We keep getting asked by switchboard builders for a three-pole fuse holder that sits straight on the busbars, so they can feed a 400 A cable without a separate mounting plate. It takes Class J blade fuses, 201 to 400 A size: 181 mm long, 54 mm across, blades 41 x 6.3 mm with bolt slots at 133 mm centres. The system is 600 V three-phase with 100 kA available; the fuses cut that to about 35 kA peak. The bars are 30 mm wide, 5 or 10 mm thick, at 60 mm centres, and the fitter can only get at them from the front. Cables are 4/0 to 600 MCM, bare conductor 13 to 23 mm across, and may leave at the bottom or the top.

It has to match our 250 mm module width, and stay within 460 mm high and 210 mm in front of the bars when shut. One person hangs it, so aim for 5.5 kg without fuses. Keep phases 25.4 mm apart through air and 50.8 mm over surfaces. It runs at full load for weeks in a dry indoor board and is never switched under load. Shut, no finger may reach live metal from the front, and the fitter must see the fuses and prove both ends dead before opening it. Opening should take under 50 N with one hand, and somebody will lean on it when it's open, so allow 150 N there. Customers also want to seal it shut.

Figure on 4,000 a year and about $130 each in parts and labour, fuses not included. We're a plastics moulder with a small press and bending shop. We have no brazing or welding, and one assembly bench.

**Design reasoning**

**What loads it**

Four things load this holder: steady current, the fitter's torque, a short circuit and people. In a fault, two phases 78 mm apart at 35 kA push each other with 2e-7 x 35,000² / 0.078 = 3.1 kN/m. Over the 187 mm between the conductors' risers that is about 590 N, so I design for 650 N across a fuse. Weeks at full load mean that no contact may rely on plastic for its pressure, because polyamide creeps when warm.

**Where the fuses go**

I could set the fuses below the bars, which would make a shallow holder. The three bars span 150 mm and a fuse 181 mm, and the terminals and cable entry need about 141 mm below that. The sum is 472 mm, over the 460 allowed. So the fuses hang in front of the bars, with line contacts at the top and cable terminals at the bottom. That costs depth: 185 mm from the bars' front to the crown of the cover, within 210.

Across the width I take a pole pitch of 78 mm. Terminal boxes 47 mm wide are then 31 mm apart. Moulded barriers stand between the poles, 4 mm thick at the root, and reach 46 mm in front of the base so that they pass the blades.

**Copper without joints**

Each pole has a line track from bar to upper fuse pad and a load track from lower pad to terminal. Both are silver-plated copper, 32 x 5 mm: 400 A / 160 mm² = 2.5 A/mm², and about 3 where a 5.2 mm screw hole crosses. Six millimetres would run cooler, but the six tracks already weigh about 2.2 kg and one more millimetre adds over 0.4 kg. Since we can't braze, the foot that lies on the bar is one piece with its track. That makes the line blank L-shaped and different for each bar, so these are laser-cut and bent, 4,000 of each. The load track is a plain strip, 12,000 alike, sheared from stock of its own width with no scrap but the holes.

**Gripping a bar from the front**

Bolts through drilled bars would need access behind. I use a C-shaped steel clamp that hangs over the bar's top edge. An M10 screw pushes on a thrust plate on the foot and draws the hook forward, squeezing bar and copper together. At 8 Nm the force is 8 / (0.2 x 0.010) = 4 kN, or up to 7.2 kN if the thread runs easily. Two conical washers keep it there. The screw is riveted captive in the plate, so it also pushes the hook open for mounting.

The jaw opens 11.5 mm. A 5 mm bar needs 6.5 mm of travel, and the washers can take 1 mm more; the clamp has 8 mm. Hook and cap together are 26.5 mm high and pass through the 30 mm gap between bars. At 12,000 a year the constant profile suits pressing and sintering, which costs less than milling it from bar.

**Fuse contacts**

Tapping the copper for a fuse bolt is tempting. But 20 Nm on M8 gives 20 / (0.2 x 0.008) = 12.5 kN, and the thread cylinder in 5 mm of copper is only 126 mm²: 100 MPa of shear at best, on soft threads used at every fuse change. Instead a standard M8 bolt stands through the pad from behind as a stud, and a flanged cap nut clamps the blade. A conical washer under the bolt's head keeps the pressure.

A pedestal backs each pad and holds the bolt's head against turning. It is outside the clamped stack. One moulding serves all six places, turned round for the lower ones, which saves a tool.

**Cables**

Crimped lugs would need a tool and a lug for every size. A box terminal takes the whole range: an M16 screw drives a steel pad onto the strands and the pad opens 25 mm. The box is sawn from aluminium extrusion, because a steel ring round one phase would heat, and it would be heavier. The screw's 45 Nm is taken by a pocket in the chassis. The shroud has knock-out rings that the fitter snips to suit the cable.

**Shutting it, and looking in**

A loose lid would end up lying on other gear, so the cover hinges at its lower end and falls open to 81 degrees, where pins meet ribs in the side walls. Open, it lifts 26 mm and comes out to the front. Two sprung catches hold it shut. A slide locks it to the chassis and takes a seal wire through a 2 mm eye.

Each fuse has a clear polycarbonate window that slides 5 mm down or up to bare a 3.5 mm probe hole over one contact or the other. A second guard stays over the busbar-side contacts when the cover opens. The fitter pulls it off to change fuses.

For cables leaving at the top, the base is turned over. Each clamp is turned on its foot, and the cover goes into a second pair of pivot slots.

**Making and assembling**

The housing is injection moulded in flame-retardant PA6. Loaded pieces have 30% glass; the shields, shroud and switch trays have none. Chassis, walls and cover need side slides for their holes and barbs. Fuse bolts, conical washers and all plain screws are bought.

The clamp and terminal screws are riveted into their plates first. The line tracks go into the chassis with bolt and washer, and pedestals slide under their pads. Lower pedestals come next, and the clamp sets are screwed to the feet from behind. Load tracks and boxes follow, then 23 thread-forming screws. Shroud, switch trays and side walls go on with four more, and the shields clip in. The contact guard clips over the nuts. The cover is built up with lock, windows and panel, and hung in last.

**Check against the brief**

- Width 250 mm: met. Height 410 mm with shroud and cover: met. Depth 185 mm in front of the bars with the cover shut: met.
- Mass 5.5 kg: missed. It is 6.5 kg without fuses. Copper and the steel clamping parts carry much of that, and I kept them for contact pressure. Tracks of 4 mm would save only about 0.4 kg and run hotter, so I need your answer before release: may it weigh 6.5 kg, if the fitter hangs the base first and the cover after it?
- Bars 5 and 10 mm thick, and the fuse's sizes: met.
- Conductors 13 to 23 mm: met, with 25 mm of opening. Pull-out is to be tested.
- Spacing: I estimate 25.5 mm through air and 53 mm over surfaces at the worst places. The air figure has almost no margin, so both must be measured on first mouldings.
- 400 A continuous: to be tested. I estimate 130 W of loss with fuses; air enters at the shroud and side vents and leaves through slots in the top.
- 100 kA fault: to be tested.
- Finger safety from the front: to be tested with a probe.
- Seeing the fuses, proving both ends dead, sealing, and cables at either end: met.
- Opening under 50 N: I estimate 20 to 35 N, to be tested.
- 150 N on the open cover: to be tested. The pivot cheeks are the weak spot, at an estimated 65 MPa against the 66 I allow. That is too close for an estimate, so the 4.5 mm cheeks must be thickened, or their stress worked out in full, before release.
- $130: not costed; parts and labour must be priced before release. The common pedestal, load tracks cut from plain strip, sintered clamps and sawn boxes serve it.
- 4,000 a year on one bench: not shown. The assembly steps have to be timed.

Changing a fuse takes a key and the removal of the guard and two nuts. I accept that for bolted contacts.

design.py (build123d, millimetres) builds the pieces and their assembly, and ends with product, the parts list, where each made piece names the folder of its shop programs. Its other words: bodies: what moves as one, the first standing still; joins: how the copies of a body hold; joints: a tree, each at 0 in the pose drawn; holds_by: the pair that keeps a setting, or hand, or load; lifts_off: kept on by its weight, or free to be pulled out; stops: copies that meet at the end of a range; couples: gears, screws, belts and cables; followers: pushed along until they touch; order: each copy with the way it comes from, and how far; show: about six seconds of the product at work; stands: false if it is held, hung or bolted down; mounted: what a wall, door or bench holds; window: a spring in windows of both bodies; pushed: stays until it is moved on; part_of: the larger machine; limbs: a latch, tab or flap that bends as part of its piece; yearly: how many are made in a year; spec: the ratings, loads, sizes and flows of such a product; turn: leaves its place by turning; tools: tool points with their payload. Part 1 of 2:

FILE: design.py
"""Three-pole Class J fuse holder, 400 A, 600 V, for 60 mm busbars. y = 0 is the front of the base."""
from functools import cache
from math import cos, radians, sin, sqrt, tan

from build123d import *


DRAFT = 0.6
LEAN = tan(radians(DRAFT))
WALL, PLAY, BARB, GUARD_BARB, BARB_W = 2.5, 0.2, 0.7, 1.2, 2.4
SIDES = (-1, 1)

# Base
HALF, MID, REAR = 125, 220, 123
BOTTOM, TOP = MID - 162, MID + 162
PITCH = 78
POLES = (-PITCH, 0, PITCH)
BARRIERS = (-PITCH / 2, PITCH / 2)
FLOOR, BACK = 95, 98
CHASSIS_HALF, CHASSIS_END = 111.3, 159.3
BARRIER_T, BARRIER_DRAFT, BARRIER_Y, OUTER_Y, BAYS_HALF, SEAT_Y = 4, 0.5, -46, -31, 110.5, 83
CREEP_RIB_W, CREEP_RIB_H = 12, 45
STEP_Y, STEP_UP, STEP_DOWN = 27, 4, 6

# Side walls; heights of snaps, catch, vents and slits count from their middle
SIDE_IN = HALF - 3
CUPS, CUP_D, CUP_FLOOR = [(73.5, MID + s * 86) for s in SIDES], 20, HALF - 5
SNAP_Y, SNAP_Z, SNAP_W, SNAP_H = (8, 36, 89.5), (138.5, 154), 3, 4
CATCH_Y, CATCH_Z, CATCH_W, CATCH_H, CATCH_RAMP = 7, 58, 8, 12, tan(radians(33))
TIE_X, TIE_Z, TIE_D, TIE_T, WALL_LEDGE = 118, 74, 5, 3, (72, 350)
VENTS, VENT_Y, VENT_L, VENT_W = (19, 31.5, 44), 70, 40, 3.5
SLITS = ((88, 92.5, 23, 33.5), (7, 46, 36, 38.5), (4, 46, 23.5, 26), (32.5, 38, 25, 33.5), (4, 10, 29.5, 32.5))
BAY_Y, BAY_HALF = 89, 14
PLUNGER_W, PLUNGER_X = 8, 116
BAY_POCKETS = ((2.5, 18), (20, 33), (35, 67), (69, BAY_Y))
BAY_PADS = ((44, 61, MID - 10, MID + 8), (77, 87, MID - 12.5, MID - 4))

# Hinge: open, the cover lifts up its pivot slots and comes out to the front; it fits either end of the base
PIVOT_Y, PIVOT_Z, PIVOT_D, HUB_D = 19, MID - 142, 16, 20
ENTRY = (22, 37.5)
OPEN, LIFT, CHEEK_R, BEARING_X, GROOVE_X, GROOVE = 81, 26, 64.5, SIDE_IN - 3, SIDE_IN + 1.5, (17.5, 36)
PIN_R, PIN_D, PIN_ANGLE = 56.5, 13, 3

# Cover; depths count inward from its convex face
FACE_R, FACE_Y, FACE_Z = 1070, -58, 232
COVER_HALF, COVER_REAR, COVER_LOW, COVER_TOP = 122.5, -3, 106, 410
GRIP_LOW, GRIP_REAR, GRIP_CROWN, GRIP_TOP_Y = 375, -35, (-52, 393), -46.5
POCKET_HALF, POCKET_LOW, POCKET_BACK, POCKET_SLOPE, LEDGE = 87, 335, -9, 13, 362
BAND_LOW, BAND_HIGH = (142.5, 137.5), (304, 311.5)  # at the sides, in the middle
PANEL_T, CHANNEL, LINING, CHEEK_INSET, CHEEK_T = 2, 4.7, 2.2, 8.7, 4.5
CHEEK_OUT = COVER_HALF - CHEEK_INSET + CHEEK_T
BEADS, BEAD_W, BEAD_H, BEAD_NOTCH, BEAD_HEEL, PROP_X = (BAND_LOW[0] + 12, BAND_HIGH[0] - 9), 10, 1.6, COVER_REAR - 4, -52, 30
CATCH_ROOT, CATCH_ARM, CATCH_BARB, CATCH_SET, CATCH_SLIT_W = COVER_REAR - 13, 14, 2, 0.2, 2
CATCH_SLITS = [MID + CATCH_Z + s * (CATCH_ARM + CATCH_SLIT_W) / 2 for s in SIDES]
SIGHT_W, SIGHT_LOW, SIGHT_HIGH, NIB_Z, PANE_RIBS = 27, 152, 294.5, 222, range(249, 280, 3)
PANE_W, PANE_T, PANE_LOW, PANE_HIGH, PANE_TRAVEL = 39, 1.5, 146, 301, 5
PROBE_D, PROBES = 3.5, (SIGHT_LOW - 2.3, SIGHT_HIGH + 2.3)
LEAF_L, LEAF_W, LEAF_SET, DETENT = 40, 1.5, 0.3, 0.5
LOCK_X, LOCK_Z, LOCK_L, LOCK_H, LOCK_TRAVEL, LOCK_RIBS = 68.5, 328, 40.5, 13, 8, (94.5, 98.5, 102.5)
SEAL_X, SEAL_Y, SEAL_D, EYE_W = 79, -53.3, 2, 5
LOCK_SEAT, LOCK_COLLAR, LOCK_SLOT, LOCK_LEG, BOLT_Y = -50.5, -35, 9, 95.5, (-25, -20)
LOCK_ARM_W = 6.4
LOCK_ARM_X = LOCK_X + LOCK_L - (LOCK_TRAVEL + LOCK_ARM_W) / 2

# Shields and shroud
SHIELD_CORNER, SHIELD_TOP, SHIELD_HALF, LABEL = 92, 102, 108, (16, 90, 71, 83)
NOTCH = (48, 60, 65, LABEL[2])
OUTLETS, OUTLET_L, OUTLET_W = range(42, 88, 15), 56, 2
SCREEN_HALF, SCREEN_LOW, SCREEN_TOP, LUG_W, LUG_L = 101, 2 * MID - SHIELD_TOP, 406, 23, 14
DOVETAIL_X, DOVETAIL_H, SHROUD_FLOOR = 96.5, 5, 14
SHROUD_RIM = ((STEP_Y - 0.4, BOTTOM), (STEP_Y - PLAY, BOTTOM - STEP_DOWN), (BACK + PLAY, BOTTOM - STEP_DOWN), (BACK + 0.4, BOTTOM - 3))
CABLE_Y, KNOCK_OUTS, KNOCK_SLIT, KNOCK_WEB = 68.5, (34, 27, 20), 1.2, 1.5

# Fuse: UL 248-8 Class J, 201 to 400 A
FUSE_L, FUSE_D, FUSE_BODY, BLADE_W, BLADE_T, BOLT_PITCH = 181, 54, 85, 41, 6.3, 133
BOLTS = (FACE_Z - BOLT_PITCH / 2, FACE_Z + BOLT_PITCH / 2)
WASHER_D, WASHER_T, FUSE_BOLT_L, BOLT_HOLE, BOLT_KEY, BOLT_HEAD = 18, 2, 25, 8.5, 13, 5.3
NUT_D, NUT_L, NUT_FLANGE, NUT_FLANGE_T, NUT_THREAD, NUT_CORE, NUT_DRILL, NUT_KEY = 13, 29, 20, 3, 15, 6.8, 20, 6
NUT_OUTSIDE = ((NUT_FLANGE / 2, 0), (NUT_FLANGE / 2, NUT_FLANGE_T - 1), (NUT_D / 2, NUT_FLANGE_T + 1), (NUT_D / 2, NUT_L - 0.8), (NUT_D / 2 - 0.8, NUT_L), (0, NUT_L))
TRACK_SCREW_L, WALL_SCREW_L, PAD_SCREW_L, PAD_SCREW_HEAD, PLATE_SCREW_HEAD = 16, 9.5, 16, 8.4, 8.96

# Busbars: 60 mm system, 12 to 30 wide, 5 or 10 thick
BAR_Y, BAR_HALF, BAR_GAP, BAR_PITCH, BAR_ROOM = 127, 15, 11.5, 60, 107
BARS = (MID + BAR_PITCH, MID, MID - BAR_PITCH)

# Tracks; x counts from the pole's middle
TRACK_W, TRACK_T, TRACK_R, TRACK_HOLE = 32, 5, 5, 5.2
PAD_Y, PAD_END, RISER, PAD_SCREW, SUNK_HOLE, SUNK_D = -9, 20, 27, 13, 4.5, 9.4
PAD_BACK, LINE_RISER, LOAD_RISER = PAD_Y + TRACK_T, BOLTS[1] + RISER, BOLTS[0] - RISER
HANDS, RUN_SCREW, TAIL_SCREW, JOGGLE = (1, 1, -1), 45, 113, 19.5
FOOT_Y, FOOT_HALF, FOOT_R, FOOT_SHIFT, RELIEF, TAIL_Y = BAR_Y - TRACK_T, 14.8, 2, 8.5, 3, SEAT_Y - TRACK_T

# Pedestal under each fuse pad; z counts from the bolt toward the riser
POST_HALF, POST_LOW, POST_HIGH, POST_WALL, POST_TOE, POST_TRAY = 20.6, -21.5, 19.3, 2, -38, 8.2
EAR_X, EAR_HALF, EAR_END, EAR_T, GUSSET_Y, DECK = 22, 29.3, 33, 4, 50, PAD_BACK + POST_TRAY + WALL

# Guard over the busbar-side contacts
GUARD_HALF, GUARD_Y, GUARD_STEP, GUARD_LOW, GUARD_HIGH, GUARD_T = 109.2, -41, -17, 262, 313, 2
GUARD_SNAP_Y, GUARD_SNAP_Z, GUARD_SNAP_W = -25.5, (GUARD_LOW + GUARD_HIGH) / 2, 10
FUSE_Y, GUARD_ROOF, GUARD_REAR, DOME_R, DOME_Y = PAD_Y - BLADE_T / 2, MID + BAYS_HALF, 8, 8, PAD_Y - BLADE_T - NUT_L - 0.4
GUARD_OUTSIDE = ((FUSE_Y, GUARD_LOW - 0.2), (GUARD_Y - GUARD_T, GUARD_LOW + 0.3), (GUARD_Y - GUARD_T, GUARD_HIGH - 0.3),
                 (GUARD_STEP - GUARD_T, GUARD_HIGH), (GUARD_STEP - GUARD_T, GUARD_ROOF - 0.2), (GUARD_REAR, GUARD_ROOF + 0.2))

# Busbar clamp; z counts from the bar's middle. Turned over on its foot, it hangs the base for cables from above
CLAMP_X, CLAMP_W, CLAMP_ARM, CLAMP_LOW, CLAMP_HIGH, HOOK, HOOK_TIP, LEAD_IN = 31.5, 26, 9, -2, 26, 12, 1, 2.5
CLAMP_SCREW, CLAMP_SCREW_D, CLAMP_SCREW_L, CLAMP_PITCH, CLAMP_KEY, CLAMP_SOCKET, CLAMP_PIN = 7.5, 10, 16, 1.5, 5, 6, 6
THROAT_R, HOOK_R = 4, 2.5
DISC_D, DISC_BORE, DISC_T, DISC_H, CAP_T, CAP_LOW = 14, 6.4, 1.5, 2, 1.5, 16.5
THRUST_L, THRUST_T, THRUST_HOLE, THRUST_SINK, THRUST_SCREW = 29, 3, 6.2, 10, -6
THRUST_Y = FOOT_Y - THRUST_T
THROAT = THRUST_Y - 2 * DISC_H
CLAMP_FRONT, CLAMP_BACK = THROAT - CLAMP_ARM, BAR_Y + BAR_GAP + HOOK
CLAMP_TRAVEL = CLAMP_FRONT - BACK

# Box terminal for AWG 4/0 to 600 MCM
BOX_W, BOX_L, BOX_Z, BOX_FRONT, BOX_ROOF, MOUTH = 47, 32, 83.6, 32, 48, 26
JAW_EAR, JAW_T, JAW_HOLE, JAW_SINK, PEEN_HOLE, BOX_POCKET = 6, 5, 8.3, 11.3, 11, 30
STUD_D, STUD_PITCH, STUD_L, STUD_KEY, STUD_SOCKET, STUD_PIN, RIVET_H = 16, 2, 40, 8, 18, 8, 1.3
POINT = 0.075  # chamfer of a screw's ends, in diameters
JAW_TRAVEL = TAIL_Y - BOX_ROOF - JAW_T

TRACK_SCREWS = [(x + s * EAR_X, SEAT_Y - EAR_T, z) for z in (LINE_RISER, LOAD_RISER) for x in POLES for s in SIDES] + [(x, TAIL_Y, TAIL_SCREW) for x in POLES]
TRACK_SCREWS += [(x, FLOOR - TRACK_T, bar + RUN_SCREW) for x, bar in zip(POLES, BARS)][1:]
CLAMPS = [(x + hand * CLAMP_X, bar) for x, hand, bar in zip(POLES, HANDS, BARS)]


def front(y):
    """Sketch plane in x and z; it extrudes toward the front."""
    return Plane.XZ.offset(-y)


def side(x):
    """Sketch plane in y and z."""
    return Plane.YZ.offset(x)


def level(z):
    """Sketch plane in x and y."""
    return Plane.XY.offset(z)


def rect(u0, u1, v0, v1, r=0, mode=Mode.ADD):
    """A rectangle by its edges."""
    with Locations(((u0 + u1) / 2, (v0 + v1) / 2)):
        size = abs(u1 - u0), abs(v1 - v0)
        RectangleRounded(*size, r, mode=mode) if r else Rectangle(*size, mode=mode)


def shape(*corners, mode=Mode.ADD):
    """A polygon by its corners, either way round."""
    area = sum(a[0] * b[1] - a[1] * b[0] for a, b in zip(corners, corners[1:] + corners[:1]))
    Polygon(*(corners if area > 0 else corners[::-1]), align=None, mode=mode)


def polar(r, angle):
    """A place in y and z about the cover's pivot."""
    return PIVOT_Y + r * cos(radians(angle)), PIVOT_Z + r * sin(radians(angle))


def face_at(z, depth=0):
    """A place in y and z on the cover's convex face, or under it."""
    return FACE_Y + FACE_R - sqrt((FACE_R - depth) ** 2 - (z - FACE_Z) ** 2), z


def dovetails(z, grow=0):
    for x in (-DOVETAIL_X, DOVETAIL_X):
        root, tip, top = 3 + grow, 4.5 + grow, z + DOVETAIL_H + grow
        shape((x - root, z), (x + root, z), (x + tip, top), (x - tip, top))


def vents():
    with Locations([(VENT_Y, MID + s * z) for s in SIDES for z in VENTS]):
        SlotOverall(VENT_L, VENT_W)


def crest(s, tip, z, mode=Mode.ADD):
    """The tooth on a window's leaf, or its notch in the rail."""
    shape((s * (tip - 1), z - 2), (s * tip, z - 0.5), (s * tip, z + 0.5), (s * (tip - 1), z + 2), mode=mode)


def make_chassis():
    low, high = MID - CHASSIS_END, MID + CHASSIS_END
    with BuildPart() as chassis:
        with BuildSketch(front(BACK)):
            rect(0, SIDE_IN, low, high)
        extrude(amount=BACK - FLOOR)
        with BuildSketch(front(FLOOR)):  # phase barrier, which runs on past the fuses into the cover
            rect(BARRIERS[1] - BARRIER_T / 2, BARRIERS[1] + BARRIER_T / 2, low, high)
        extrude(amount=FLOOR - BARRIER_Y, taper=BARRIER_DRAFT)
        with BuildSketch(front(FLOOR)):  # rib across its end, for creepage between the terminals
            rect(BARRIERS[1] - CREEP_RIB_W / 2, BARRIERS[1] + CREEP_RIB_W / 2, low, low + WALL)
        extrude(amount=CREEP_RIB_H, taper=BARRIER_DRAFT)
        with BuildSketch(front(FLOOR)):  # outer wall
            rect(CHASSIS_HALF - 3, CHASSIS_HALF + WALL, low, high)
        extrude(amount=FLOOR - OUTER_Y, taper=DRAFT)
        with BuildSketch(side(0)):  # both step back for the shields, and the barrier seats the guard
            for s in SIDES:
                shape((WALL, MID + s * BAYS_HALF), (FACE_Y, MID + s * (BAYS_HALF - 0.7)), (FACE_Y, MID + s * MID), (WALL, MID + s * MID))
            shape((GUARD_Y, GUARD_LOW), (FACE_Y, GUARD_LOW - 1), (FACE_Y, GUARD_HIGH + 1), (GUARD_Y, GUARD_HIGH))
        extrude(amount=HALF, mode=Mode.SUBTRACT)
        with BuildSketch(front(FLOOR)):
            rect(CHASSIS_HALF, HALF, BOTTOM, TOP)
        extrude(amount=FLOOR, mode=Mode.SUBTRACT)
        with BuildSketch(side(CHASSIS_HALF)), Locations(CUPS):  # blind bosses for the side wall
            Circle(4)
        extrude(amount=CUP_FLOOR - WALL - CHASSIS_HALF, taper=1)
        with BuildSketch(side(CUP_FLOOR)), Locations(CUPS):
            Circle(1.45)
        extrude(amount=-WALL_SCREW_L - 0.6, mode=Mode.SUBTRACT)
        with BuildSketch(side(CHASSIS_HALF)):  # pads that locate the switch carrier through its windows
            for pad in BAY_PADS:
                rect(*pad)
        extrude(amount=1.5)
        with BuildSketch(side(CHASSIS_HALF)):  # curved guides: they hold the cover's cheek down until it is nearly open
            SlotArc(Edge.make_three_point_arc(*(polar(CHEEK_R + 0.5 + WALL / 2, angle) for angle in (10, 30, 55))), WALL)
            mirror(about=Plane.XZ.offset(-MID))
        extrude(amount=5.8, taper=1)
        with BuildSketch(side(CHASSIS_HALF + WALL)):  # vents, the lock's keeper at each end, and the hole for the guard's barb
            vents()
            for s in SIDES:
                rect(BOLT_Y[0] - 0.4, BOLT_Y[1] + 1, MID + s * (LOCK_Z - 3 - MID), MID + s * (BAYS_HALF + 1))
            rect(GUARD_SNAP_Y, GUARD_SNAP_Y + 5, GUARD_SNAP_Z - GUARD_SNAP_W / 2 - 1, GUARD_SNAP_Z + GUARD_SNAP_W / 2 + 1)
        extrude(amount=-7, mode=Mode.SUBTRACT)
        with BuildSketch(front(BACK)):  # lug that steadies the holder on the middle bar
            rect(CHASSIS_HALF - 12, CHASSIS_HALF, MID - 1.7, MID + 1.7)
        extrude(amount=BACK - BAR_Y, taper=DRAFT)
        mirror(about=Plane.YZ)
        for s in SIDES:  # rear frames above and below the bars
            z0, z1 = MID + s * BAR_ROOM, MID + s * CHASSIS_END
            with BuildSketch(front(BACK)):
                rect(-CHASSIS_HALF, CHASSIS_HALF, z0, z1)
            extrude(amount=BACK - REAR, taper=DRAFT)
            with BuildSketch(front(REAR)):
                for x0, x1 in zip((1 - CHASSIS_HALF, *BARRIERS), (*BARRIERS, CHASSIS_HALF - 1)):
                    rect(x0 + 1, x1 - 1, z0 + 2 * s, z1 - 2 * s, 1.5)
            extrude(amount=REAR - BACK, taper=DRAFT, mode=Mode.SUBTRACT)
        with BuildSketch(front(BACK)), Locations([(0, MID + s * BAR_PITCH / 2) for s in SIDES]):  # ribs between the bars
            Rectangle(2 * CHASSIS_HALF, 3.4)
        extrude(amount=BACK - BAR_Y, taper=DRAFT)
        w, h = BOX_W / 2 + PLAY, BOX_L / 2 + PLAY
        with BuildSketch(front(FLOOR)):  # terminal pockets, braced where the screw's torque presses the box's corners
            with Locations([(0, BOX_Z + s * (BOX_L / 2 - 1.5)) for s in SIDES]):
                Rectangle(2 * CHASSIS_HALF - 2, 3)
            with Locations([(x, BOX_Z) for x in POLES]):
                Rectangle(2 * w + 6, 2 * h + 6)
                Rectangle(2 * w, 2 * h, mode=Mode.SUBTRACT)
        extrude(amount=BOX_POCKET, taper=DRAFT)
        with BuildSketch(front(FLOOR - BOX_POCKET)), Locations([(x, BOX_Z) for x in POLES]):  # way for tail and cable
            Rectangle(TRACK_W + 3, 2 * BOX_L)
        extrude(amount=FLOOR - BOX_POCKET - SEAT_Y, taper=1, mode=Mode.SUBTRACT)
        with BuildSketch(front(FLOOR)), Locations([(0, LINE_RISER), (0, LOAD_RISER)]):  # ribs that brace the pedestals' bosses
            Rectangle(2 * CHASSIS_HALF - 2, WALL)
            for x in POLES:
                rect(x - EAR_X, x + EAR_X, -WALL, WALL, mode=Mode.SUBTRACT)
                for s in SIDES:
                    rect(x + s * EAR_X - 1, x + s * EAR_X + 1, -10, 10)
        extrude(amount=FLOOR - SEAT_Y, taper=DRAFT)
        with BuildSketch(front(BACK)):  # windows for the feet and the clamps' key
            for x, hand, bar in zip(POLES, HANDS, BARS):
                rect(x - hand * (TRACK_W / 2 + FOOT_SHIFT + 0.4), x + hand * (CLAMP_X + CLAMP_W / 2 - FOOT_SHIFT + 0.4), bar - BAR_HALF - 0.3, bar + JOGGLE + TRACK_R + TRACK_T / 2)
        extrude(amount=BACK - SEAT_Y, mode=Mode.SUBTRACT)
        for x, y, z in TRACK_SCREWS:  # blind bosses, so that no screw faces a bar
            tip = y + TRACK_SCREW_L + 0.7
            start, end = (FLOOR, SEAT_Y) if y < SEAT_Y else (BACK, tip + 2)
            with BuildSketch(front(start)), Locations((x, z)):
                Circle(5)
            extrude(amount=start - end, taper=1)
            with BuildSketch(front(tip)), Locations((x, z)):
                Circle(2)
            extrude(amount=tip - y, mode=Mode.SUBTRACT)
    return chassis.part


def make_pedestal():
    """Backs and keys a fuse pad, holds the bolt's head against turning, and bridges the line track on the floor."""
    slot = TRACK_W / 2 + PLAY
    with BuildPart() as post:
        with BuildSketch(front(SEAT_Y)):  # gussets of ears and toes
            rect(-EAR_HALF, EAR_HALF, POST_HIGH - WALL, POST_HIGH)
            for s in SIDES:
                rect(s * (EAR_HALF - WALL), s * EAR_HALF, POST_HIGH - WALL, EAR_END)
                rect(s * (POST_HALF - WALL), s * POST_HALF, POST_TOE, 0)
        extrude(amount=SEAT_Y - GUSSET_Y, taper=DRAFT)
        with BuildSketch(side(0)):
            shape((SEAT_Y - EAR_T, POST_TOE), (GUSSET_Y, POST_LOW + 1), (GUSSET_Y, POST_TOE))
            shape((SEAT_Y - EAR_T - 1, EAR_END), (GUSSET_Y, POST_HIGH + 1), (GUSSET_Y, EAR_END))
        extrude(amount=HALF, both=True, mode=Mode.SUBTRACT)
        with BuildSketch(front(SEAT_Y)):  # column
            rect(-POST_HALF, POST_HALF, POST_LOW, POST_HIGH)
        extrude(amount=SEAT_Y - PAD_Y - 0.7, taper=DRAFT)
        with BuildSketch(front(SEAT_Y)):  # foot; its toes reach past a window in the floor
            rect(-POST_HALF, POST_HALF, POST_TOE, POST_HIGH)
            rect(WALL - POST_HALF, POST_HALF - WALL, POST_TOE, POST_LOW, mode=Mode.SUBTRACT)
        extrude(amount=SEAT_Y - FLOOR, taper=DRAFT)
        with BuildSketch(front(SEAT_Y)):  # ears
            rect(slot + 0.3, EAR_HALF - 1, POST_HIGH - 1, EAR_END)
            with Locations((EAR_X, RISER)):
                Circle(TRACK_HOLE / 2, mode=Mode.SUBTRACT)
            mirror(about=Plane.YZ)
        extrude(amount=EAR_T, taper=DRAFT)
        with BuildSketch(front(FLOOR)):
            rect(POST_WALL - POST_HALF, POST_HALF - POST_WALL, POST_LOW + POST_WALL, POST_HIGH - POST_WALL, 1)
        extrude(amount=FLOOR - DECK, taper=DRAFT, mode=Mode.SUBTRACT)
        with BuildSketch(front(DECK)):  # boss of the pad's screw
            rect(-4, 4, POST_LOW + 2, 4 - PAD_SCREW)
        extrude(amount=-3.5, taper=1)
        for y, depth in ((PAD_Y, -TRACK_T), (FLOOR, TRACK_T)):  # seats of pad and run
            with BuildSketch(front(y)):
                rect(-slot - 0.05, slot + 0.05, POST_TOE, EAR_END)
            extrude(amount=depth, taper=1, mode=Mode.SUBTRACT)
        with BuildSketch(front(PAD_BACK)), Locations((0, RISER / 2)):  # washer and head slide in from the riser's end
            SlotCenterToCenter(RISER, WASHER_D + 0.6, rotation=90)
        extrude(amount=-WASHER_T - 0.8, mode=Mode.SUBTRACT)
        with BuildSketch(front(PAD_BACK)):
            flat = BOLT_KEY / 2 + PLAY
            rect(4, slot - 0.5, POST_LOW + 3.5, POST_HIGH - 3.5)
            with Locations((0, RISER / 2)):
                SlotCenterToCenter(RISER, WASHER_D + 3, rotation=90, mode=Mode.SUBTRACT)
            shape((0, -flat / cos(radians(30))), (flat, -flat * tan(radians(30))), (flat, EAR_END), (0, EAR_END))
            mirror(about=Plane.YZ)
        extrude(amount=-POST_TRAY, taper=DRAFT, mode=Mode.SUBTRACT)
        with BuildSketch(front(PAD_Y)), Locations((0, -PAD_SCREW)):
            Circle(1.7)
        extrude(amount=-PAD_SCREW_L - 1.2, mode=Mode.SUBTRACT)
    return post.part


def make_contact_guard():
    """Covers the busbar-side risers, pads, nuts and fuse ends while the cover is open; its barbs are ramped, so that it pulls off."""
    nuts = [(x, BOLTS[1]) for x in POLES]
    with BuildPart() as guard:
        with BuildSketch(side(0)):
            shape(*GUARD_OUTSIDE, (GUARD_REAR, GUARD_ROOF - 1.6), (GUARD_STEP, GUARD_ROOF - GUARD_T), (GUARD_STEP, GUARD_HIGH - GUARD_T),
                  (GUARD_Y, GUARD_HIGH - GUARD_T - 0.3), (GUARD_Y, GUARD_LOW + GUARD_T + 0.3), (FUSE_Y, GUARD_LOW + GUARD_T - 0.2))
        extrude(amount=GUARD_HALF, both=True)
        with BuildSketch(level(GUARD_LOW - 1)), Locations([(x, FUSE_Y) for x in POLES]):  # arches over the fuses
            Circle(FUSE_D / 2 + 1.3)
        extrude(amount=2 * GUARD_T, mode=Mode.SUBTRACT)
        with BuildSketch(front(10)), Locations([(x, GUARD_HIGH) for x in BARRIERS]):  # slits for the barriers
            Rectangle(4, MID)
        extrude(amount=10 - GUARD_Y, taper=DRAFT, mode=Mode.SUBTRACT)
        for wall, mode in ((1.5, Mode.ADD), (0, Mode.SUBTRACT)):  # domes over the nuts
            with BuildSketch(front(GUARD_Y)), Locations(nuts):
                Circle(DOME_R + wall)
            extrude(amount=GUARD_Y - DOME_Y + wall, taper=2, mode=mode)
        with BuildSketch(front(GUARD_Y)):  # slots for a test probe, and for the key of the upper clamp
            with Locations(nuts), Locations((0, -9.5)):
                SlotOverall(11, 4, rotation=90)
            with Locations(CLAMPS[0]):
                SlotCenterToCenter(2 * CLAMP_SCREW, CLAMP_KEY + 2, rotation=90)
        extrude(amount=10, mode=Mode.SUBTRACT)
        with BuildSketch(front(GUARD_Y)):  # springy ends
            rect(GUARD_HALF - 1.8, GUARD_HALF, GUARD_LOW + 6, GUARD_HIGH - 6)
            mirror(about=Plane.YZ)
        extrude(amount=GUARD_Y - GUARD_STEP + GUARD_T, taper=DRAFT)
        with BuildSketch(level(GUARD_SNAP_Z)):
            root, tip = GUARD_HALF - 1, GUARD_HALF + GUARD_BARB
            shape((root, GUARD_SNAP_Y - 1.3), (tip, GUARD_SNAP_Y + 0.9), (tip, GUARD_SNAP_Y + 1.7), (root, GUARD_SNAP_Y + 6))
            mirror(about=Plane.YZ)
        extrude(amount=GUARD_SNAP_W / 2, both=True)
    return guard.part


@cache
def make_right_wall():
    with BuildPart() as wall:
        with BuildSketch(side(SIDE_IN)):
            rect(0, BACK, BOTTOM, TOP)
            rect(STEP_Y, BACK, BOTTOM - STEP_DOWN, BOTTOM)
            rect(0, WALL, BOTTOM, SHIELD_CORNER + PLAY, mode=Mode.SUBTRACT)
            rect(0, BAY_Y, MID - BAY_HALF, MID + BAY_HALF, mode=Mode.SUBTRACT)
        extrude(amount=HALF - SIDE_IN)
        middle = Plane.XZ.offset(-MID)
        with BuildSketch(side(HALF)):  # shallow field round each curved slot
            rect(14.5, 91.5, MID - 119, MID - 70, 4)
            rect(14.5, 80, PIVOT_Z + 2, MID - 110)
            with Locations((PIVOT_Y, PIVOT_Z)):
                Circle(44, mode=Mode.SUBTRACT)
            mirror(about=middle)
            rect(STEP_Y, BACK, BOTTOM - 1, BOTTOM)
        extrude(amount=-0.4, mode=Mode.SUBTRACT)
        with BuildSketch(side(SIDE_IN)):  # bearing of the pivot, and the rib that stops the open cover
            with Locations((PIVOT_Y, PIVOT_Z)):
                stop, rear = polar(PIN_R, PIN_ANGLE + OPEN)[0] - PIN_D / 2 - PIVOT_Y, PIVOT_D / 2
                Circle(HUB_D / 2)
                rect(-HUB_D / 2, 0, 0, GROOVE[0])
                shape((rear, -6), (rear + 3.5, -4), (rear + 3.5, 40), (stop, 45.5), (stop, 66), (stop - 4, 66), (stop - 4, 43.5), (rear, 37.5))
            mirror(about=middle)
        extrude(amount=BEARING_X - SIDE_IN)
        with BuildSketch(side(SIDE_IN)):  # groove by which the lifted pivot comes out
            rect(0, PIVOT_Y + PIVOT_D / 2, *(PIVOT_Z + z for z in GROOVE))
            mirror(about=middle)
        extrude(amount=GROOVE_X - SIDE_IN, mode=Mode.SUBTRACT)
        with BuildSketch(*[front(y) for y in SNAP_Y[1:]]):  # ramps that lead the upper shield's barbs out of the spare holes
            edge = MID + SNAP_Z[1] + SNAP_H / 2
            shape((SIDE_IN, edge), (GROOVE_X, edge), (SIDE_IN, edge + 3))
        extrude(amount=SNAP_W / 2, both=True, mode=Mode.SUBTRACT)
        with BuildSketch(side(HALF)):
            with BuildLine():  # curved slot
                outer = ThreePointArc(polar(64, PIN_ANGLE), polar(62.5, 35), (ENTRY[1], PIVOT_Z + 57.5))
                inner = ThreePointArc(polar(53, PIN_ANGLE), polar(50, 45), (ENTRY[0], PIVOT_Z + 45))
                Polyline(outer @ 1, (ENTRY[1], MID - 67), (ENTRY[0], MID - 67), inner @ 1)
                Line(outer @ 0, inner @ 0)
            make_face()
            with Locations(polar(58.5, PIN_ANGLE)):
                Circle(6.5)
            with Locations((PIVOT_Y, PIVOT_Z)):  # pivot slot
                Circle(PIVOT_D / 2)
                rect(-PIVOT_D / 2, PIVOT_D / 2, 0, 25)
            with Locations([(y, MID - z) for y in SNAP_Y for z in SNAP_Z]):
                Rectangle(SNAP_W, SNAP_H)
            with Locations((CATCH_Y + CATCH_W / 2, MID - CATCH_Z)):
                Rectangle(CATCH_W, CATCH_H)
            for y0, y1, z0, z1 in SLITS:
                rect(y0, y1, MID - z0, MID - z1, 0.8)  # slits beside the switch bay
            mirror(about=middle)
            vents()
            rect(11, 20, PIVOT_Z + 27.5, PIVOT_Z + GROOVE[1])
        extrude(amount=BEARING_X - HALF, mode=Mode.SUBTRACT)
        with BuildSketch(side(SIDE_IN)):  # eye for the lower shield's peg, and ledge that bears on the chassis floor
            rect(WALL, WALL + TIE_T, TIE_Z - 6, TIE_Z + 6)
            rect(FLOOR - WALL, FLOOR, *WALL_LEDGE)
        extrude(amount=CHASSIS_HALF + 0.5 - SIDE_IN, taper=DRAFT)
        with BuildSketch(front(WALL + TIE_T)), Locations((TIE_X, TIE_Z)):
            Circle(TIE_D / 2 + PLAY)
        extrude(amount=TIE_T, mode=Mode.SUBTRACT)
        with BuildSketch(side(SIDE_IN)), Locations(CUPS):
            Circle(CUP_D / 2 + WALL)
        extrude(amount=CUP_FLOOR - WALL - SIDE_IN, taper=2)
        with BuildSketch(side(HALF)), Locations(CUPS):
            Circle(CUP_D / 2)
        extrude(amount=CUP_FLOOR - HALF, taper=2, mode=Mode.SUBTRACT)
        with BuildSketch(side(CUP_FLOOR)), Locations(CUPS):
            Circle(1.9)
        extrude(amount=-WALL, mode=Mode.SUBTRACT)
    return wall.part


def make_left_wall():
    return mirror(make_right_wall(), Plane.YZ)


def plunger_notch(hand):
    with BuildPart(mode=Mode.PRIVATE) as notch:
        with BuildSketch(side(hand * SIDE_IN)):  # through it the cover's rim presses a switch's plunger
            rect(0, 2 * WALL, MID - PLUNGER_W / 2, MID + PLUNGER_W / 2)
        extrude(amount=hand * (PLUNGER_X - SIDE_IN), taper=1)
    return notch.part


def make_switch_carrier(hand):
    """Black tray behind the side opening; its pockets are for signal switches, which are sold apart."""
    with BuildPart() as carrier:
        with BuildSketch(side(hand * SIDE_IN)):
            rect(0.5, BAY_Y + 2, MID - BAY_HALF - 2, MID + BAY_HALF + 2)
        extrude(amount=hand * (CHASSIS_HALF - SIDE_IN), taper=1)
        with BuildSketch(side(hand * SIDE_IN)):
            for y0, y1 in BAY_POCKETS:
                rect(y0, y1, MID - BAY_HALF, MID + BAY_HALF, 1)
        extrude(amount=hand * (CHASSIS_HALF + 1.5 - SIDE_IN), taper=1, mode=Mode.SUBTRACT)
        add(plunger_notch(hand), mode=Mode.SUBTRACT)
        with BuildSketch(side(hand * CHASSIS_HALF)):
            for y0, y1, z0, z1 in BAY_PADS:
                rect(y0 - PLAY, y1 + PLAY, z0 - PLAY, z1 + PLAY)
        extrude(amount=hand * 2, mode=Mode.SUBTRACT)
    return carrier.part


def make_upper_shield():
    with BuildPart() as shield:
        with BuildSketch(level(TOP)):  # top plate
            rect(-HALF, HALF, STEP_Y, REAR)
        extrude(amount=STEP_UP, taper=DRAFT)
        with BuildSketch(level(TOP)):
            rect(-SIDE_IN, SIDE_IN, STEP_Y + WALL, REAR - WALL)
        extrude(amount=STEP_UP - WALL, mode=Mode.SUBTRACT)
        with BuildSketch(level(TOP)):
            rect(PLAY - SIDE_IN, SIDE_IN - PLAY, 0, STEP_Y + WALL)
        extrude(amount=-WALL)
        for start, end in ((TOP, SCREEN_TOP), (TOP - WALL, SCREEN_LOW)):  # screen behind the grip
            with BuildSketch(level(start)):
                rect(-SCREEN_HALF, SCREEN_HALF, 0, WALL)
            extrude(amount=end - start, taper=DRAFT)
        with BuildSketch(front(0.3)):  # lug
            rect(SCREEN_HALF - LUG_W, SCREEN_HALF - 0.3, SCREEN_TOP - 0.5, SCREEN_TOP + 3)
        extrude(amount=-LUG_L, taper=1)
        catch = MID + SNAP_Z[0] + SNAP_H / 2 - PLAY
        for y in SNAP_Y[1:]:  # snap arms
            with BuildSketch(level(TOP + STEP_UP - WALL)):
                rect(SIDE_IN - 2.2, SIDE_IN, y - 4, y + 4)
            extrude(amount=catch - SNAP_H - TOP - STEP_UP + WALL, taper=DRAFT)
            with BuildSketch(front(y)):
                shape((SIDE_IN - 1, catch), (SIDE_IN + GUARD_BARB, catch), (SIDE_IN + GUARD_BARB, catch - 0.8), (SIDE_IN - 1, catch - SNAP_H))
            extrude(amount=BARB_W / 2, both=True)
        split(bisect_by=Plane.YZ)
        mirror(about=Plane.YZ)
        with BuildSketch(level(TOP)), Locations([(x, y) for x in POLES for y in OUTLETS]):  # warm air leaves here
            SlotOverall(OUTLET_L, OUTLET_W)
        extrude(amount=STEP_UP + 1, mode=Mode.SUBTRACT)
    return shield.part


def make_lower_shield():
    with BuildPart() as shield:
        with BuildSketch(front(WALL)):
            rect(0, HALF, BOTTOM, SHIELD_CORNER)
            rect(0, SHIELD_HALF, BOTTOM, SHIELD_TOP)
            rect(PITCH - 10, PITCH + 10, SHIELD_CORNER, COVER_LOW + 5, 3)  # tab to pull it off by
        extrude(amount=WALL)
        with BuildSketch(front(0)):  # nose by which the shut cover keeps it on
            rect(PITCH - 1, PITCH + 1, COVER_LOW - 2, COVER_LOW + 4)
        extrude(amount=-COVER_REAR - 0.5)
        catch, hole = SNAP_Y[1] - SNAP_W / 2 + 0.1, MID - SNAP_Z[1] - SNAP_H / 2
        with BuildSketch(front(WALL)):  # snap arm
            rect(SIDE_IN - WALL, SIDE_IN - 0.1, BOTTOM + 0.5, PIVOT_Z - HUB_D / 2 - 0.4)
        extrude(amount=WALL - catch - 4, taper=DRAFT)
        with BuildSketch(level(hole + 0.4)):  # its barb is ramped both ways
            shape((SIDE_IN - 1, catch - CATCH_RAMP), (SIDE_IN + GUARD_BARB, catch + GUARD_BARB * CATCH_RAMP), (SIDE_IN + GUARD_BARB, catch + 1.3), (SIDE_IN - 1, catch + 4))
        extrude(amount=BARB_W)
        with BuildSketch(front(WALL)):  # the peg keeps the side wall on its pivot, the fork sits astride the barrier
            with Locations((TIE_X, TIE_Z)):
                Circle(TIE_D / 2)
            with Locations([(BARRIERS[1] + s * 2.1, SHIELD_CORNER) for s in SIDES]):
                Rectangle(1.8, 16)
        extrude(amount=-TIE_T - 0.5, taper=2)
        mirror(about=Plane.YZ)
        with BuildSketch(front(WALL)):
            dovetails(BOTTOM, PLAY)
        extrude(amount=WALL, mode=Mode.SUBTRACT)
        with BuildSketch(front(WALL)):  # label recess, with the wall set back behind it
            rect(LABEL[0] - 2, BARRIERS[1] - 2, LABEL[2], LABEL[3] + 2)
            rect(BARRIERS[1] + 2, LABEL[1] + 2, LABEL[2], LABEL[3] + 2)
        extrude(amount=-0.8)
        with BuildSketch(front(0)):
            rect(*LABEL)
        extrude(amount=-1.2, mode=Mode.SUBTRACT)
        with BuildSketch(front(WALL)):  # blind notch, to lever the label out
            rect(*(edge + s * 1.5 for edge, s in zip(NOTCH, 2 * SIDES)))
        extrude(amount=-1.5)
        with BuildSketch(front(0)):
            rect(*NOTCH)
        extrude(amount=-WALL, mode=Mode.SUBTRACT)
    return shield.part


def make_shroud():
    rim, peg = BOTTOM - STEP_DOWN, MID - SNAP_Z[1]
    bays = list(zip((1.5 - HALF, *BARRIERS), (*BARRIERS, HALF - 1.5)))
    with BuildPart() as shroud:
        with BuildSketch(level(BOTTOM)):
            rect(-HALF, HALF, 0, REAR)
        extrude(amount=-BOTTOM, taper=DRAFT)
        with BuildSketch(level(BOTTOM)):  # a bay for each cable
            for x0, x1 in bays:
                rect(x0 + 1, x1 - 1, WALL, REAR - WALL, 1.5)
        extrude(amount=SHROUD_FLOOR - BOTTOM, taper=DRAFT, mode=Mode.SUBTRACT)
        with BuildSketch(level(0)):
            rect(3 - HALF, HALF - 3, 3, REAR - 3, 1.5)
        extrude(amount=SHROUD_FLOOR - WALL, taper=DRAFT, mode=Mode.SUBTRACT)
        with BuildSketch(side(0)):  # stepped rims
            shape(*SHROUD_RIM, (REAR, SHROUD_RIM[-1][1]), (REAR, BOTTOM))
            shape((0, 0), (STEP_Y, 0), (STEP_Y - PLAY, DOVETAIL_H), (0, DOVETAIL_H))
        extrude(amount=HALF, both=True, mode=Mode.SUBTRACT)
        with BuildSketch(front(BACK)):  # groove in line with the back of the side wall
            shape((HALF - 0.6, BOTTOM), (HALF + 1, BOTTOM), (HALF + 1, 0), (HALF - 0.6 - BOTTOM * LEAN, 0))
        extrude(amount=1.2, mode=Mode.SUBTRACT)
        with BuildSketch(level(SHROUD_FLOOR)):  # post between the chassis and the side wall
            rect(CHASSIS_HALF, SIDE_IN + 1.5, SNAP_Y[2] - 2, SNAP_Y[2] + 2)
        extrude(amount=peg + SNAP_H - SHROUD_FLOOR, taper=DRAFT)
        with BuildSketch(level(rim)):
            rect(SIDE_IN - PLAY, HALF, SNAP_Y[2] - 3, SNAP_Y[2] + 3)
        extrude(amount=BOTTOM, mode=Mode.SUBTRACT)
        with BuildSketch(side(SIDE_IN - PLAY)), Locations((SNAP_Y[2], peg)):  # its peg, over which the wall is screwed on
            Rectangle(SNAP_W - 0.4, SNAP_H - 0.4)
        extrude(amount=WALL)
        with BuildSketch(level(SHROUD_RIM[-1][1])):  # heel under the chassis
            rect(BARRIERS[1] - 0.9, BARRIERS[1] + 0.9, REAR - 12, REAR - 1)
        extrude(amount=MID - CHASSIS_END - SHROUD_RIM[-1][1], taper=DRAFT)
        split(bisect_by=Plane.YZ)
        mirror(about=Plane.YZ)
        with BuildSketch(front(WALL)):
            dovetails(BOTTOM)
        extrude(amount=WALL)
        with BuildSketch(front(4)):
            dovetails(DOVETAIL_H, PLAY)
        extrude(amount=4, mode=Mode.SUBTRACT)
        with BuildSketch(level(SHROUD_FLOOR)), Locations([(x, CABLE_Y) for x in POLES]):  # knock-out rings, snipped out to suit the cable; air enters by their slits
            for d in KNOCK_OUTS:
                Circle(d / 2)
                Circle(d / 2 - KNOCK_SLIT, mode=Mode.SUBTRACT)
            for angle in (0, 90):
                Rectangle(KNOCK_OUTS[0] + 1, KNOCK_WEB, rotation=angle, mode=Mode.SUBTRACT)
        extrude(amount=-WALL - 1, mode=Mode.SUBTRACT)
    return shroud.part


def cover_plan(inset):
    """The cover's width, with its draft."""
    with BuildPart(mode=Mode.PRIVATE) as plan:
        with BuildSketch():
            near, far = ((COVER_HALF - inset + (y - COVER_REAR) * LEAN, y) for y in (FACE_Y - 10, BACK))
            shape(near, far, (-far[0], far[1]), (-near[0], near[1]))
        extrude(amount=COVER_TOP + 10)
    return plan.part


@cache
def vault(depth, inset=0):
    """All that lies deeper than this under the convex face and the sides."""
    with BuildPart() as body:
        with BuildSketch(side(0)):
            with BuildLine():
                arc = ThreePointArc(*(face_at(z, depth) for z in (BOTTOM, FACE_Z, COVER_TOP)))
                Polyline(arc @ 1, (10, COVER_TOP), (10, BOTTOM), arc @ 0)
            make_face()
        extrude(amount=HALF, both=True)
        add(cover_plan(inset), mode=Mode.INTERSECT)
    return body.part


@cache
def cover_body(inset):
    """The cover as a solid, or its hollow."""
    with BuildPart() as body:
        with BuildSketch(side(0)):
            with BuildLine():
                arc = ThreePointArc(face_at(COVER_LOW), face_at(FACE_Z), face_at(GRIP_LOW))
                grip = ThreePointArc(arc @ 1, GRIP_CROWN, (GRIP_TOP_Y, COVER_TOP))
                Polyline(grip @ 1, (10, COVER_TOP + 1), (10, COVER_LOW - 0.7), arc @ 0)
            make_face()
            fillet(vertices().sort_by_distance((GRIP_TOP_Y, COVER_TOP))[0], 4)
            if inset:
                offset(amount=-inset)
        extrude(amount=HALF, both=True)
        add(cover_plan(inset), mode=Mode.INTERSECT)
    return body.part


@cache
def band(grow, depth, inset):
    """The field of the front panel, from outside down to this depth."""
    with BuildPart() as body:
        with BuildSketch(front(FACE_Y - 2)):
            with BuildLine():
                low, high = [ThreePointArc((-HALF, end + g), (0, mid + g), (HALF, end + g)) for (end, mid), g in ((BAND_LOW, -grow), (BAND_HIGH, grow))]
                Line(low @ 0, high @ 0)
                Line(low @ 1, high @ 1)
            make_face()
        extrude(amount=FACE_Y - 2, taper=DRAFT)
        add(vault(depth, inset), mode=Mode.SUBTRACT)
    return body.part


@cache
def pocket(grow):
    """The finger pocket: arched roof, rising floor."""
    w, low, back = POCKET_HALF + grow, POCKET_LOW - grow, POCKET_BACK + grow
    with BuildPart() as body:
        with BuildSketch(front(FACE_Y)):
            with BuildLine():
                roof = ThreePointArc((-w, GRIP_LOW - 0.5 + grow), (0, GRIP_LOW + 3.5 + grow), (w, GRIP_LOW - 0.5 + grow))
                Polyline(roof @ 1, (w, low - 5), (-w, low - 5), roof @ 0)
            make_face()
        extrude(amount=FACE_Y, taper=DRAFT)
        with BuildSketch(side(0)):
            corner = (back, low + (back - FACE_Y) * tan(radians(POCKET_SLOPE)))
            shape((FACE_Y, low), corner, (back, COVER_TOP), (FACE_Y, COVER_TOP))
            fillet(vertices().sort_by_distance(corner)[0], 4 + grow)
        extrude(amount=HALF, both=True, mode=Mode.INTERSECT)
    return body.part


def finger_room():
    """The fingers come out of the pocket behind the grip."""
    with BuildPart() as body:
        with BuildSketch(side(0)):
            shape((GRIP_REAR, LEDGE - GRIP_REAR * LEAN), (0, LEDGE), (0, COVER_TOP + 5), (GRIP_REAR, COVER_TOP + 2))
        extrude(amount=HALF, both=True)
        add(cover_plan(WALL), mode=Mode.INTERSECT)
    return body.part


def corner_recess():
    """The recess in each side of the cover, under the front panel."""
    with BuildPart() as body:
        with BuildSketch(side(HALF)):
            low, high = COVER_LOW + 2, BAND_LOW[0] - 2
            shape(face_at(low, 2), (5, low), (5, high), face_at(high, 2))
        extrude(amount=CHEEK_OUT - HALF, taper=1)
    return body.part


def cheek():
    """Pivot cheek; its hooked slot passes round the lower shield as the cover opens."""
    with BuildPart() as body:
        with BuildSketch(side(CHEEK_OUT)):
            with BuildLine():
                rim = CenterArc((PIVOT_Y, PIVOT_Z), CHEEK_R, -8, 88)
                Polyline(rim @ 1, (COVER_REAR, BAND_LOW[0] + 1), face_at(BAND_LOW[0] + 2, 1), face_at(COVER_LOW + 1, 1), (COVER_REAR, COVER_LOW + 1), polar(25, 115))
                hook = ThreePointArc(polar(25, 115), polar(25, 85), polar(25, 52))
                Polyline(hook @ 1, polar(14, 52), polar(HUB_D / 2 - 1, 90), polar(HUB_D / 2 - 1, -90), rim @ 0)
            make_face()
            fillet(vertices().sort_by_distance(polar(20, 52))[:2], 3)
            with Locations((PIVOT_Y, PIVOT_Z)):
                Circle(HUB_D / 2)
        extrude(amount=-CHEEK_T - 1)
        add(cover_plan(CHEEK_INSET), mode=Mode.SUBTRACT)
        pivot, pin = polar(0, 0), polar(PIN_R, PIN_ANGLE)
        for at, d, end in ((pivot, HUB_D - 1, BEARING_X - PLAY), (pivot, PIVOT_D - 0.3, GROOVE_X - 0.3), (pin, PIN_D, SIDE_IN - PLAY)):  # shoulder, hollow pivot and stop pin
            with BuildSketch(side(CHEEK_OUT)), Locations(at):
                Circle(d / 2)
            extrude(amount=end - CHEEK_OUT)
        for at, d in ((pivot, PIVOT_D - 2 * WALL), (pin, PIN_D - 2 * WALL)):
            with BuildSketch(side(HALF)), Locations(at):
                Circle(d / 2)
        extrude(amount=CHEEK_OUT - HALF, taper=1, mode=Mode.SUBTRACT)
    return body.part


def catch():
    """Springy arm that clicks into the side wall; it is ramped both ways, and preset so that it draws the cover shut."""
    out, tip, seat = COVER_HALF - PANEL_T - 0.1, SIDE_IN + CATCH_BARB, CATCH_Y - CATCH_SET * CATCH_RAMP
    with BuildPart() as body:
        with BuildSketch(front(COVER_REAR)):
            rect(out - LINING, out, MID + CATCH_Z - CATCH_ARM / 2, MID + CATCH_Z + CATCH_ARM / 2)
        extrude(amount=COVER_REAR - CATCH_Y - CATCH_W + 1, taper=DRAFT)
        with BuildSketch(level(MID + CATCH_Z)):
            shape((out - 1, seat + (out - 1 - SIDE_IN) * CATCH_RAMP), (tip, seat + CATCH_BARB * CATCH_RAMP), (tip, CATCH_Y + 2), (out - 1, CATCH_Y + CATCH_W - 1))
        extrude(amount=3, both=True)
    return body.part


def sights(grow=0):
    """The three window openings, with arched ends."""
    w, low, high = SIGHT_W / 2 + grow, SIGHT_LOW - grow, SIGHT_HIGH + grow
    with BuildSketch(mode=Mode.PRIVATE) as one:
        with BuildLine():
            top = ThreePointArc((-w, high - 5), (0, high), (w, high - 5))
            foot = ThreePointArc((-w, low + 3), (0, low), (w, low + 3))
            Line(top @ 0, foot @ 0)
            Line(top @ 1, foot @ 1)
        make_face()
    with Locations([(x, 0) for x in POLES]):
        add(one.sketch)


def cover_trim():
    """What is cut from the cover's back: a straight rim, swept forward to the grip."""
    with BuildPart() as body:
        with BuildSketch(side(0)):
            with BuildLine():
                ear = ThreePointArc((COVER_REAR, GRIP_LOW + 2), (-17, 398), (GRIP_REAR, COVER_TOP + 0.5))
                Polyline(ear @ 1, (GRIP_REAR, 500), (200, 500), (200, 0), (COVER_REAR, 0), ear @ 0)
            make_face()
        extrude(amount=2 * HALF, both=True)
    return body.part

def make_cover_frame():
    lock_end, seat = LOCK_X + LOCK_L + LOCK_TRAVEL, PANEL_T + 0.1
    with BuildPart() as frame:
        add(cover_body(0))
        add(cover_body(WALL), mode=Mode.SUBTRACT)
        add(band(WALL, CHANNEL + LINING, seat + LINING))  # wall behind the front panel
        add(pocket(WALL))
        with BuildSketch(front(FACE_Y)):  # ledge that roofs the fuse bays
            rect(-HALF, HALF, LEDGE - WALL, LEDGE - FACE_Y * LEAN)
        extrude(amount=FACE_Y, taper=DRAFT)
        with BuildSketch(front(FACE_Y)), Locations([(x + s * 3.4, 0) for x in BARRIERS for s in SIDES]):  # ribs that lap each barrier on both sides
            rect(-0.9, 0.9, COVER_LOW, LEDGE)
        extrude(amount=FACE_Y - GUARD_Y + GUARD_T + 0.5, taper=DRAFT)
        with BuildSketch(front(LOCK_SEAT)):  # wall behind the seal's slot
            rect(SEAL_X - 3, SEAL_X + 3, LOCK_Z - 15.5, LOCK_Z)
        extrude(amount=3)
        with BuildSketch(front(LOCK_SEAT + 2)):  # seat and collar of the lock
            rect(LOCK_X - 2, HALF, LOCK_Z - LOCK_H / 2 - 2, POCKET_LOW + 1)
        extrude(amount=5)
        with BuildSketch(front(LOCK_SEAT)):
            rect(LOCK_LEG - 3, HALF, LOCK_Z - LOCK_SLOT / 2 - 2, LOCK_Z + LOCK_SLOT / 2 + 2)
        extrude(amount=LOCK_SEAT - LOCK_COLLAR, taper=DRAFT)
        add(cover_body(0), mode=Mode.INTERSECT)
        add(cover_trim(), mode=Mode.SUBTRACT)
        for feature, mode in ((cheek(), Mode.ADD), (catch(), Mode.ADD), (corner_recess(), Mode.SUBTRACT)):
            add([feature, feature.mirror(Plane.YZ)], mode=mode)
        add(band(PLAY, CHANNEL, seat), mode=Mode.SUBTRACT)
        add(pocket(0), mode=Mode.SUBTRACT)
        add(finger_room(), mode=Mode.SUBTRACT)
        with BuildSketch(front(COVER_REAR)), Locations([(x, LEDGE - 1) for x in BARRIERS]):  # closing stops
            Rectangle(20, 1.6)
        extrude(amount=COVER_REAR - (TOP - WALL - LEDGE) * LEAN)
        with BuildPart():  # notched rails and end stops of the windows
            with BuildSketch(front(FACE_Y)), Locations([(x, 0) for x in POLES]):
                for s in SIDES:
                    rect(s * (PANE_W / 2 + PLAY), s * (PANE_W / 2 + 2.2), BAND_LOW[1] - 1, BAND_HIGH[1] + 1)
                    for step in (-PANE_TRAVEL, 0, PANE_TRAVEL):
                        crest(s, PANE_W / 2 + PLAY + DETENT, FACE_Z + step, Mode.SUBTRACT)
                rect(-1, 1, BAND_LOW[1] - 1, PANE_LOW - PANE_TRAVEL)
                rect(-1, 1, PANE_HIGH + PANE_TRAVEL, BAND_HIGH[1] + 1)
            with BuildSketch(front(FACE_Y)), Locations([(s * PROP_X, FACE_Z) for s in SIDES]):  # props under the panel
                Circle(2.6)
            extrude(amount=-15)
            add(vault(PANEL_T), mode=Mode.INTERSECT)
            add(band(1, CHANNEL + 1, seat), mode=Mode.INTERSECT)
        with BuildSketch(front(FACE_Y)):
            sights(0.3)
        extrude(amount=-12, mode=Mode.SUBTRACT)
        with BuildSketch(front(SEAL_Y)):  # eye for the seal wire; it stands 1 proud, so that its core pin clears the grip
            rect(SEAL_X - EYE_W / 2, SEAL_X + EYE_W / 2, LOCK_Z - 9.5, LOCK_Z - LOCK_H / 2 - PLAY)
        extrude(amount=EYE_W / 2 - PLAY)
        with BuildSketch(front(SEAL_Y + SEAL_D / 2 + PLAY)), Locations((SEAL_X, 0)):  # blind slots lead the wire in and out, all outside the cover
            for z0, z1 in ((LOCK_Z - 14, LOCK_Z - 9.5), (LOCK_Z, POCKET_LOW + 5)):
                rect(-SEAL_D / 2 - PLAY, SEAL_D / 2 + PLAY, z0, z1)
        extrude(amount=5, mode=Mode.SUBTRACT)
        with Locations((SEAL_X, SEAL_Y, LOCK_Z)):
            Cylinder(SEAL_D / 2, 20, mode=Mode.SUBTRACT)
        with BuildSketch(front(LOCK_SEAT)):
            rect(LOCK_X, lock_end, LOCK_Z - LOCK_H / 2 - PLAY, LOCK_Z + LOCK_H / 2 + PLAY)
        extrude(amount=5, mode=Mode.SUBTRACT)
        with BuildSketch(front(LOCK_SEAT)):  # slot of the lock
            rect(LOCK_LEG - 1, lock_end, LOCK_Z - LOCK_SLOT / 2 - 0.3, LOCK_Z + LOCK_SLOT / 2 + 0.3)
        extrude(amount=LOCK_SEAT - LOCK_COLLAR, taper=DRAFT, mode=Mode.SUBTRACT)
        with BuildSketch(front(LOCK_COLLAR)), Locations((LOCK_X + LOCK_L, LOCK_Z + LOCK_SLOT / 2)):  # ridge of its detent
            shape((-1, 0.3), (-0.15, -0.5), (0.15, -0.5), (1, 0.3))
        extrude(amount=2)
        crown = Edge.make_three_point_arc(face_at(GRIP_LOW), GRIP_CROWN, (GRIP_TOP_Y, COVER_TOP))
        with BuildSketch(side(0)):
            with Locations([crown @ (0.17 + 0.1 * i) - Vector(0.6, 0) for i in range(7)]):  # flutes of the grip
                Circle(1.1)
        extrude(amount=HALF, both=True, mode=Mode.SUBTRACT)
        with BuildSketch(front(COVER_REAR)), Locations([(s * COVER_HALF, z) for s in SIDES for z in BEADS]):  # notches for the panel's beads
            Rectangle(12, BEAD_W + 1)
        extrude(amount=COVER_REAR - BEAD_NOTCH, mode=Mode.SUBTRACT)
        with BuildSketch(front(COVER_REAR)), Locations([(s * COVER_HALF, z) for s in SIDES for z in CATCH_SLITS]):  # slits that lengthen the catches
            Rectangle(12, CATCH_SLIT_W)
        extrude(amount=COVER_REAR - CATCH_ROOT, mode=Mode.SUBTRACT)
    return frame.part


def make_front_panel():
    """Of the frame's grade, so that heat and moisture move both alike."""
    with BuildPart() as panel:
        add(band(0, PANEL_T, PANEL_T))
        add(vault(0), mode=Mode.INTERSECT)
        add(cover_trim(), mode=Mode.SUBTRACT)
        with BuildSketch(front(FACE_Y - 1)):
            sights()
            with Locations([(x + s * SIGHT_W / 2, NIB_Z) for x in POLES for s in SIDES]):  # nibs over the window's edges
                Rectangle(1.6, 8, mode=Mode.SUBTRACT)
        extrude(amount=-12, mode=Mode.SUBTRACT)
        wing = COVER_HALF - PANEL_T
        with BuildSketch(*[level(z) for z in BEADS]):  # snap beads
            shape((wing + 1, COVER_REAR), (wing, COVER_REAR), (wing - BEAD_H, BEAD_NOTCH + 0.8), (wing - BEAD_H, BEAD_NOTCH + PLAY), (wing + 1, BEAD_NOTCH + PLAY))
            rect(wing - BEAD_H, wing, BEAD_HEEL - WALL, BEAD_HEEL)  # heel in the corner in front of each
            mirror(about=Plane.YZ)
        extrude(amount=BEAD_W / 2, both=True)
    return panel.part


def make_window():
    """Slides down or up to bare a probe hole over either fuse contact; a leaf in each edge clicks into its rail at all three places."""
    depth = PANEL_T + 0.65
    with BuildPart() as pane:
        with BuildSketch(front(FACE_Y)):
            rect(-PANE_W / 2, PANE_W / 2, PANE_LOW, PANE_HIGH, 2)
            with Locations([(0, z) for z in PROBES]):  # probe holes
                Circle(PROBE_D / 2, mode=Mode.SUBTRACT)
            for s in SIDES:  # leaves
                crest(s, PANE_W / 2 + PLAY + DETENT + LEAF_SET, FACE_Z)
                with Locations((s * (PANE_W / 2 - 1.5 * LEAF_W), FACE_Z)):
                    SlotOverall(LEAF_L, LEAF_W, rotation=90, mode=Mode.SUBTRACT)
        extrude(amount=-15)
        add(vault(depth), mode=Mode.INTERSECT)
        add(vault(depth + PANE_T), mode=Mode.SUBTRACT)
        with BuildSketch(side(0)), Locations([face_at(z, depth) for z in PANE_RIBS]):  # ribbed patch
            shape((0.3, -0.8), (0.3, 0.8), (-0.9, 0.4), (-0.9, -0.4))
        extrude(amount=SIGHT_W / 2 - 2, both=True)
        with BuildSketch(*[side(s * (SIGHT_W / 2 + 1.5)) for s in SIDES]):  # pips that keep the pane from rubbing
            for z, tip in ((FACE_Z - 20, CHANNEL), (FACE_Z, PANEL_T + PLAY), (FACE_Z + 20, CHANNEL)):
                shape(face_at(z - 2, depth + 0.7), face_at(z - 1, tip), face_at(z + 1, tip), face_at(z + 2, depth + 0.7))
        extrude(amount=0.8, both=True)
    return pane.part
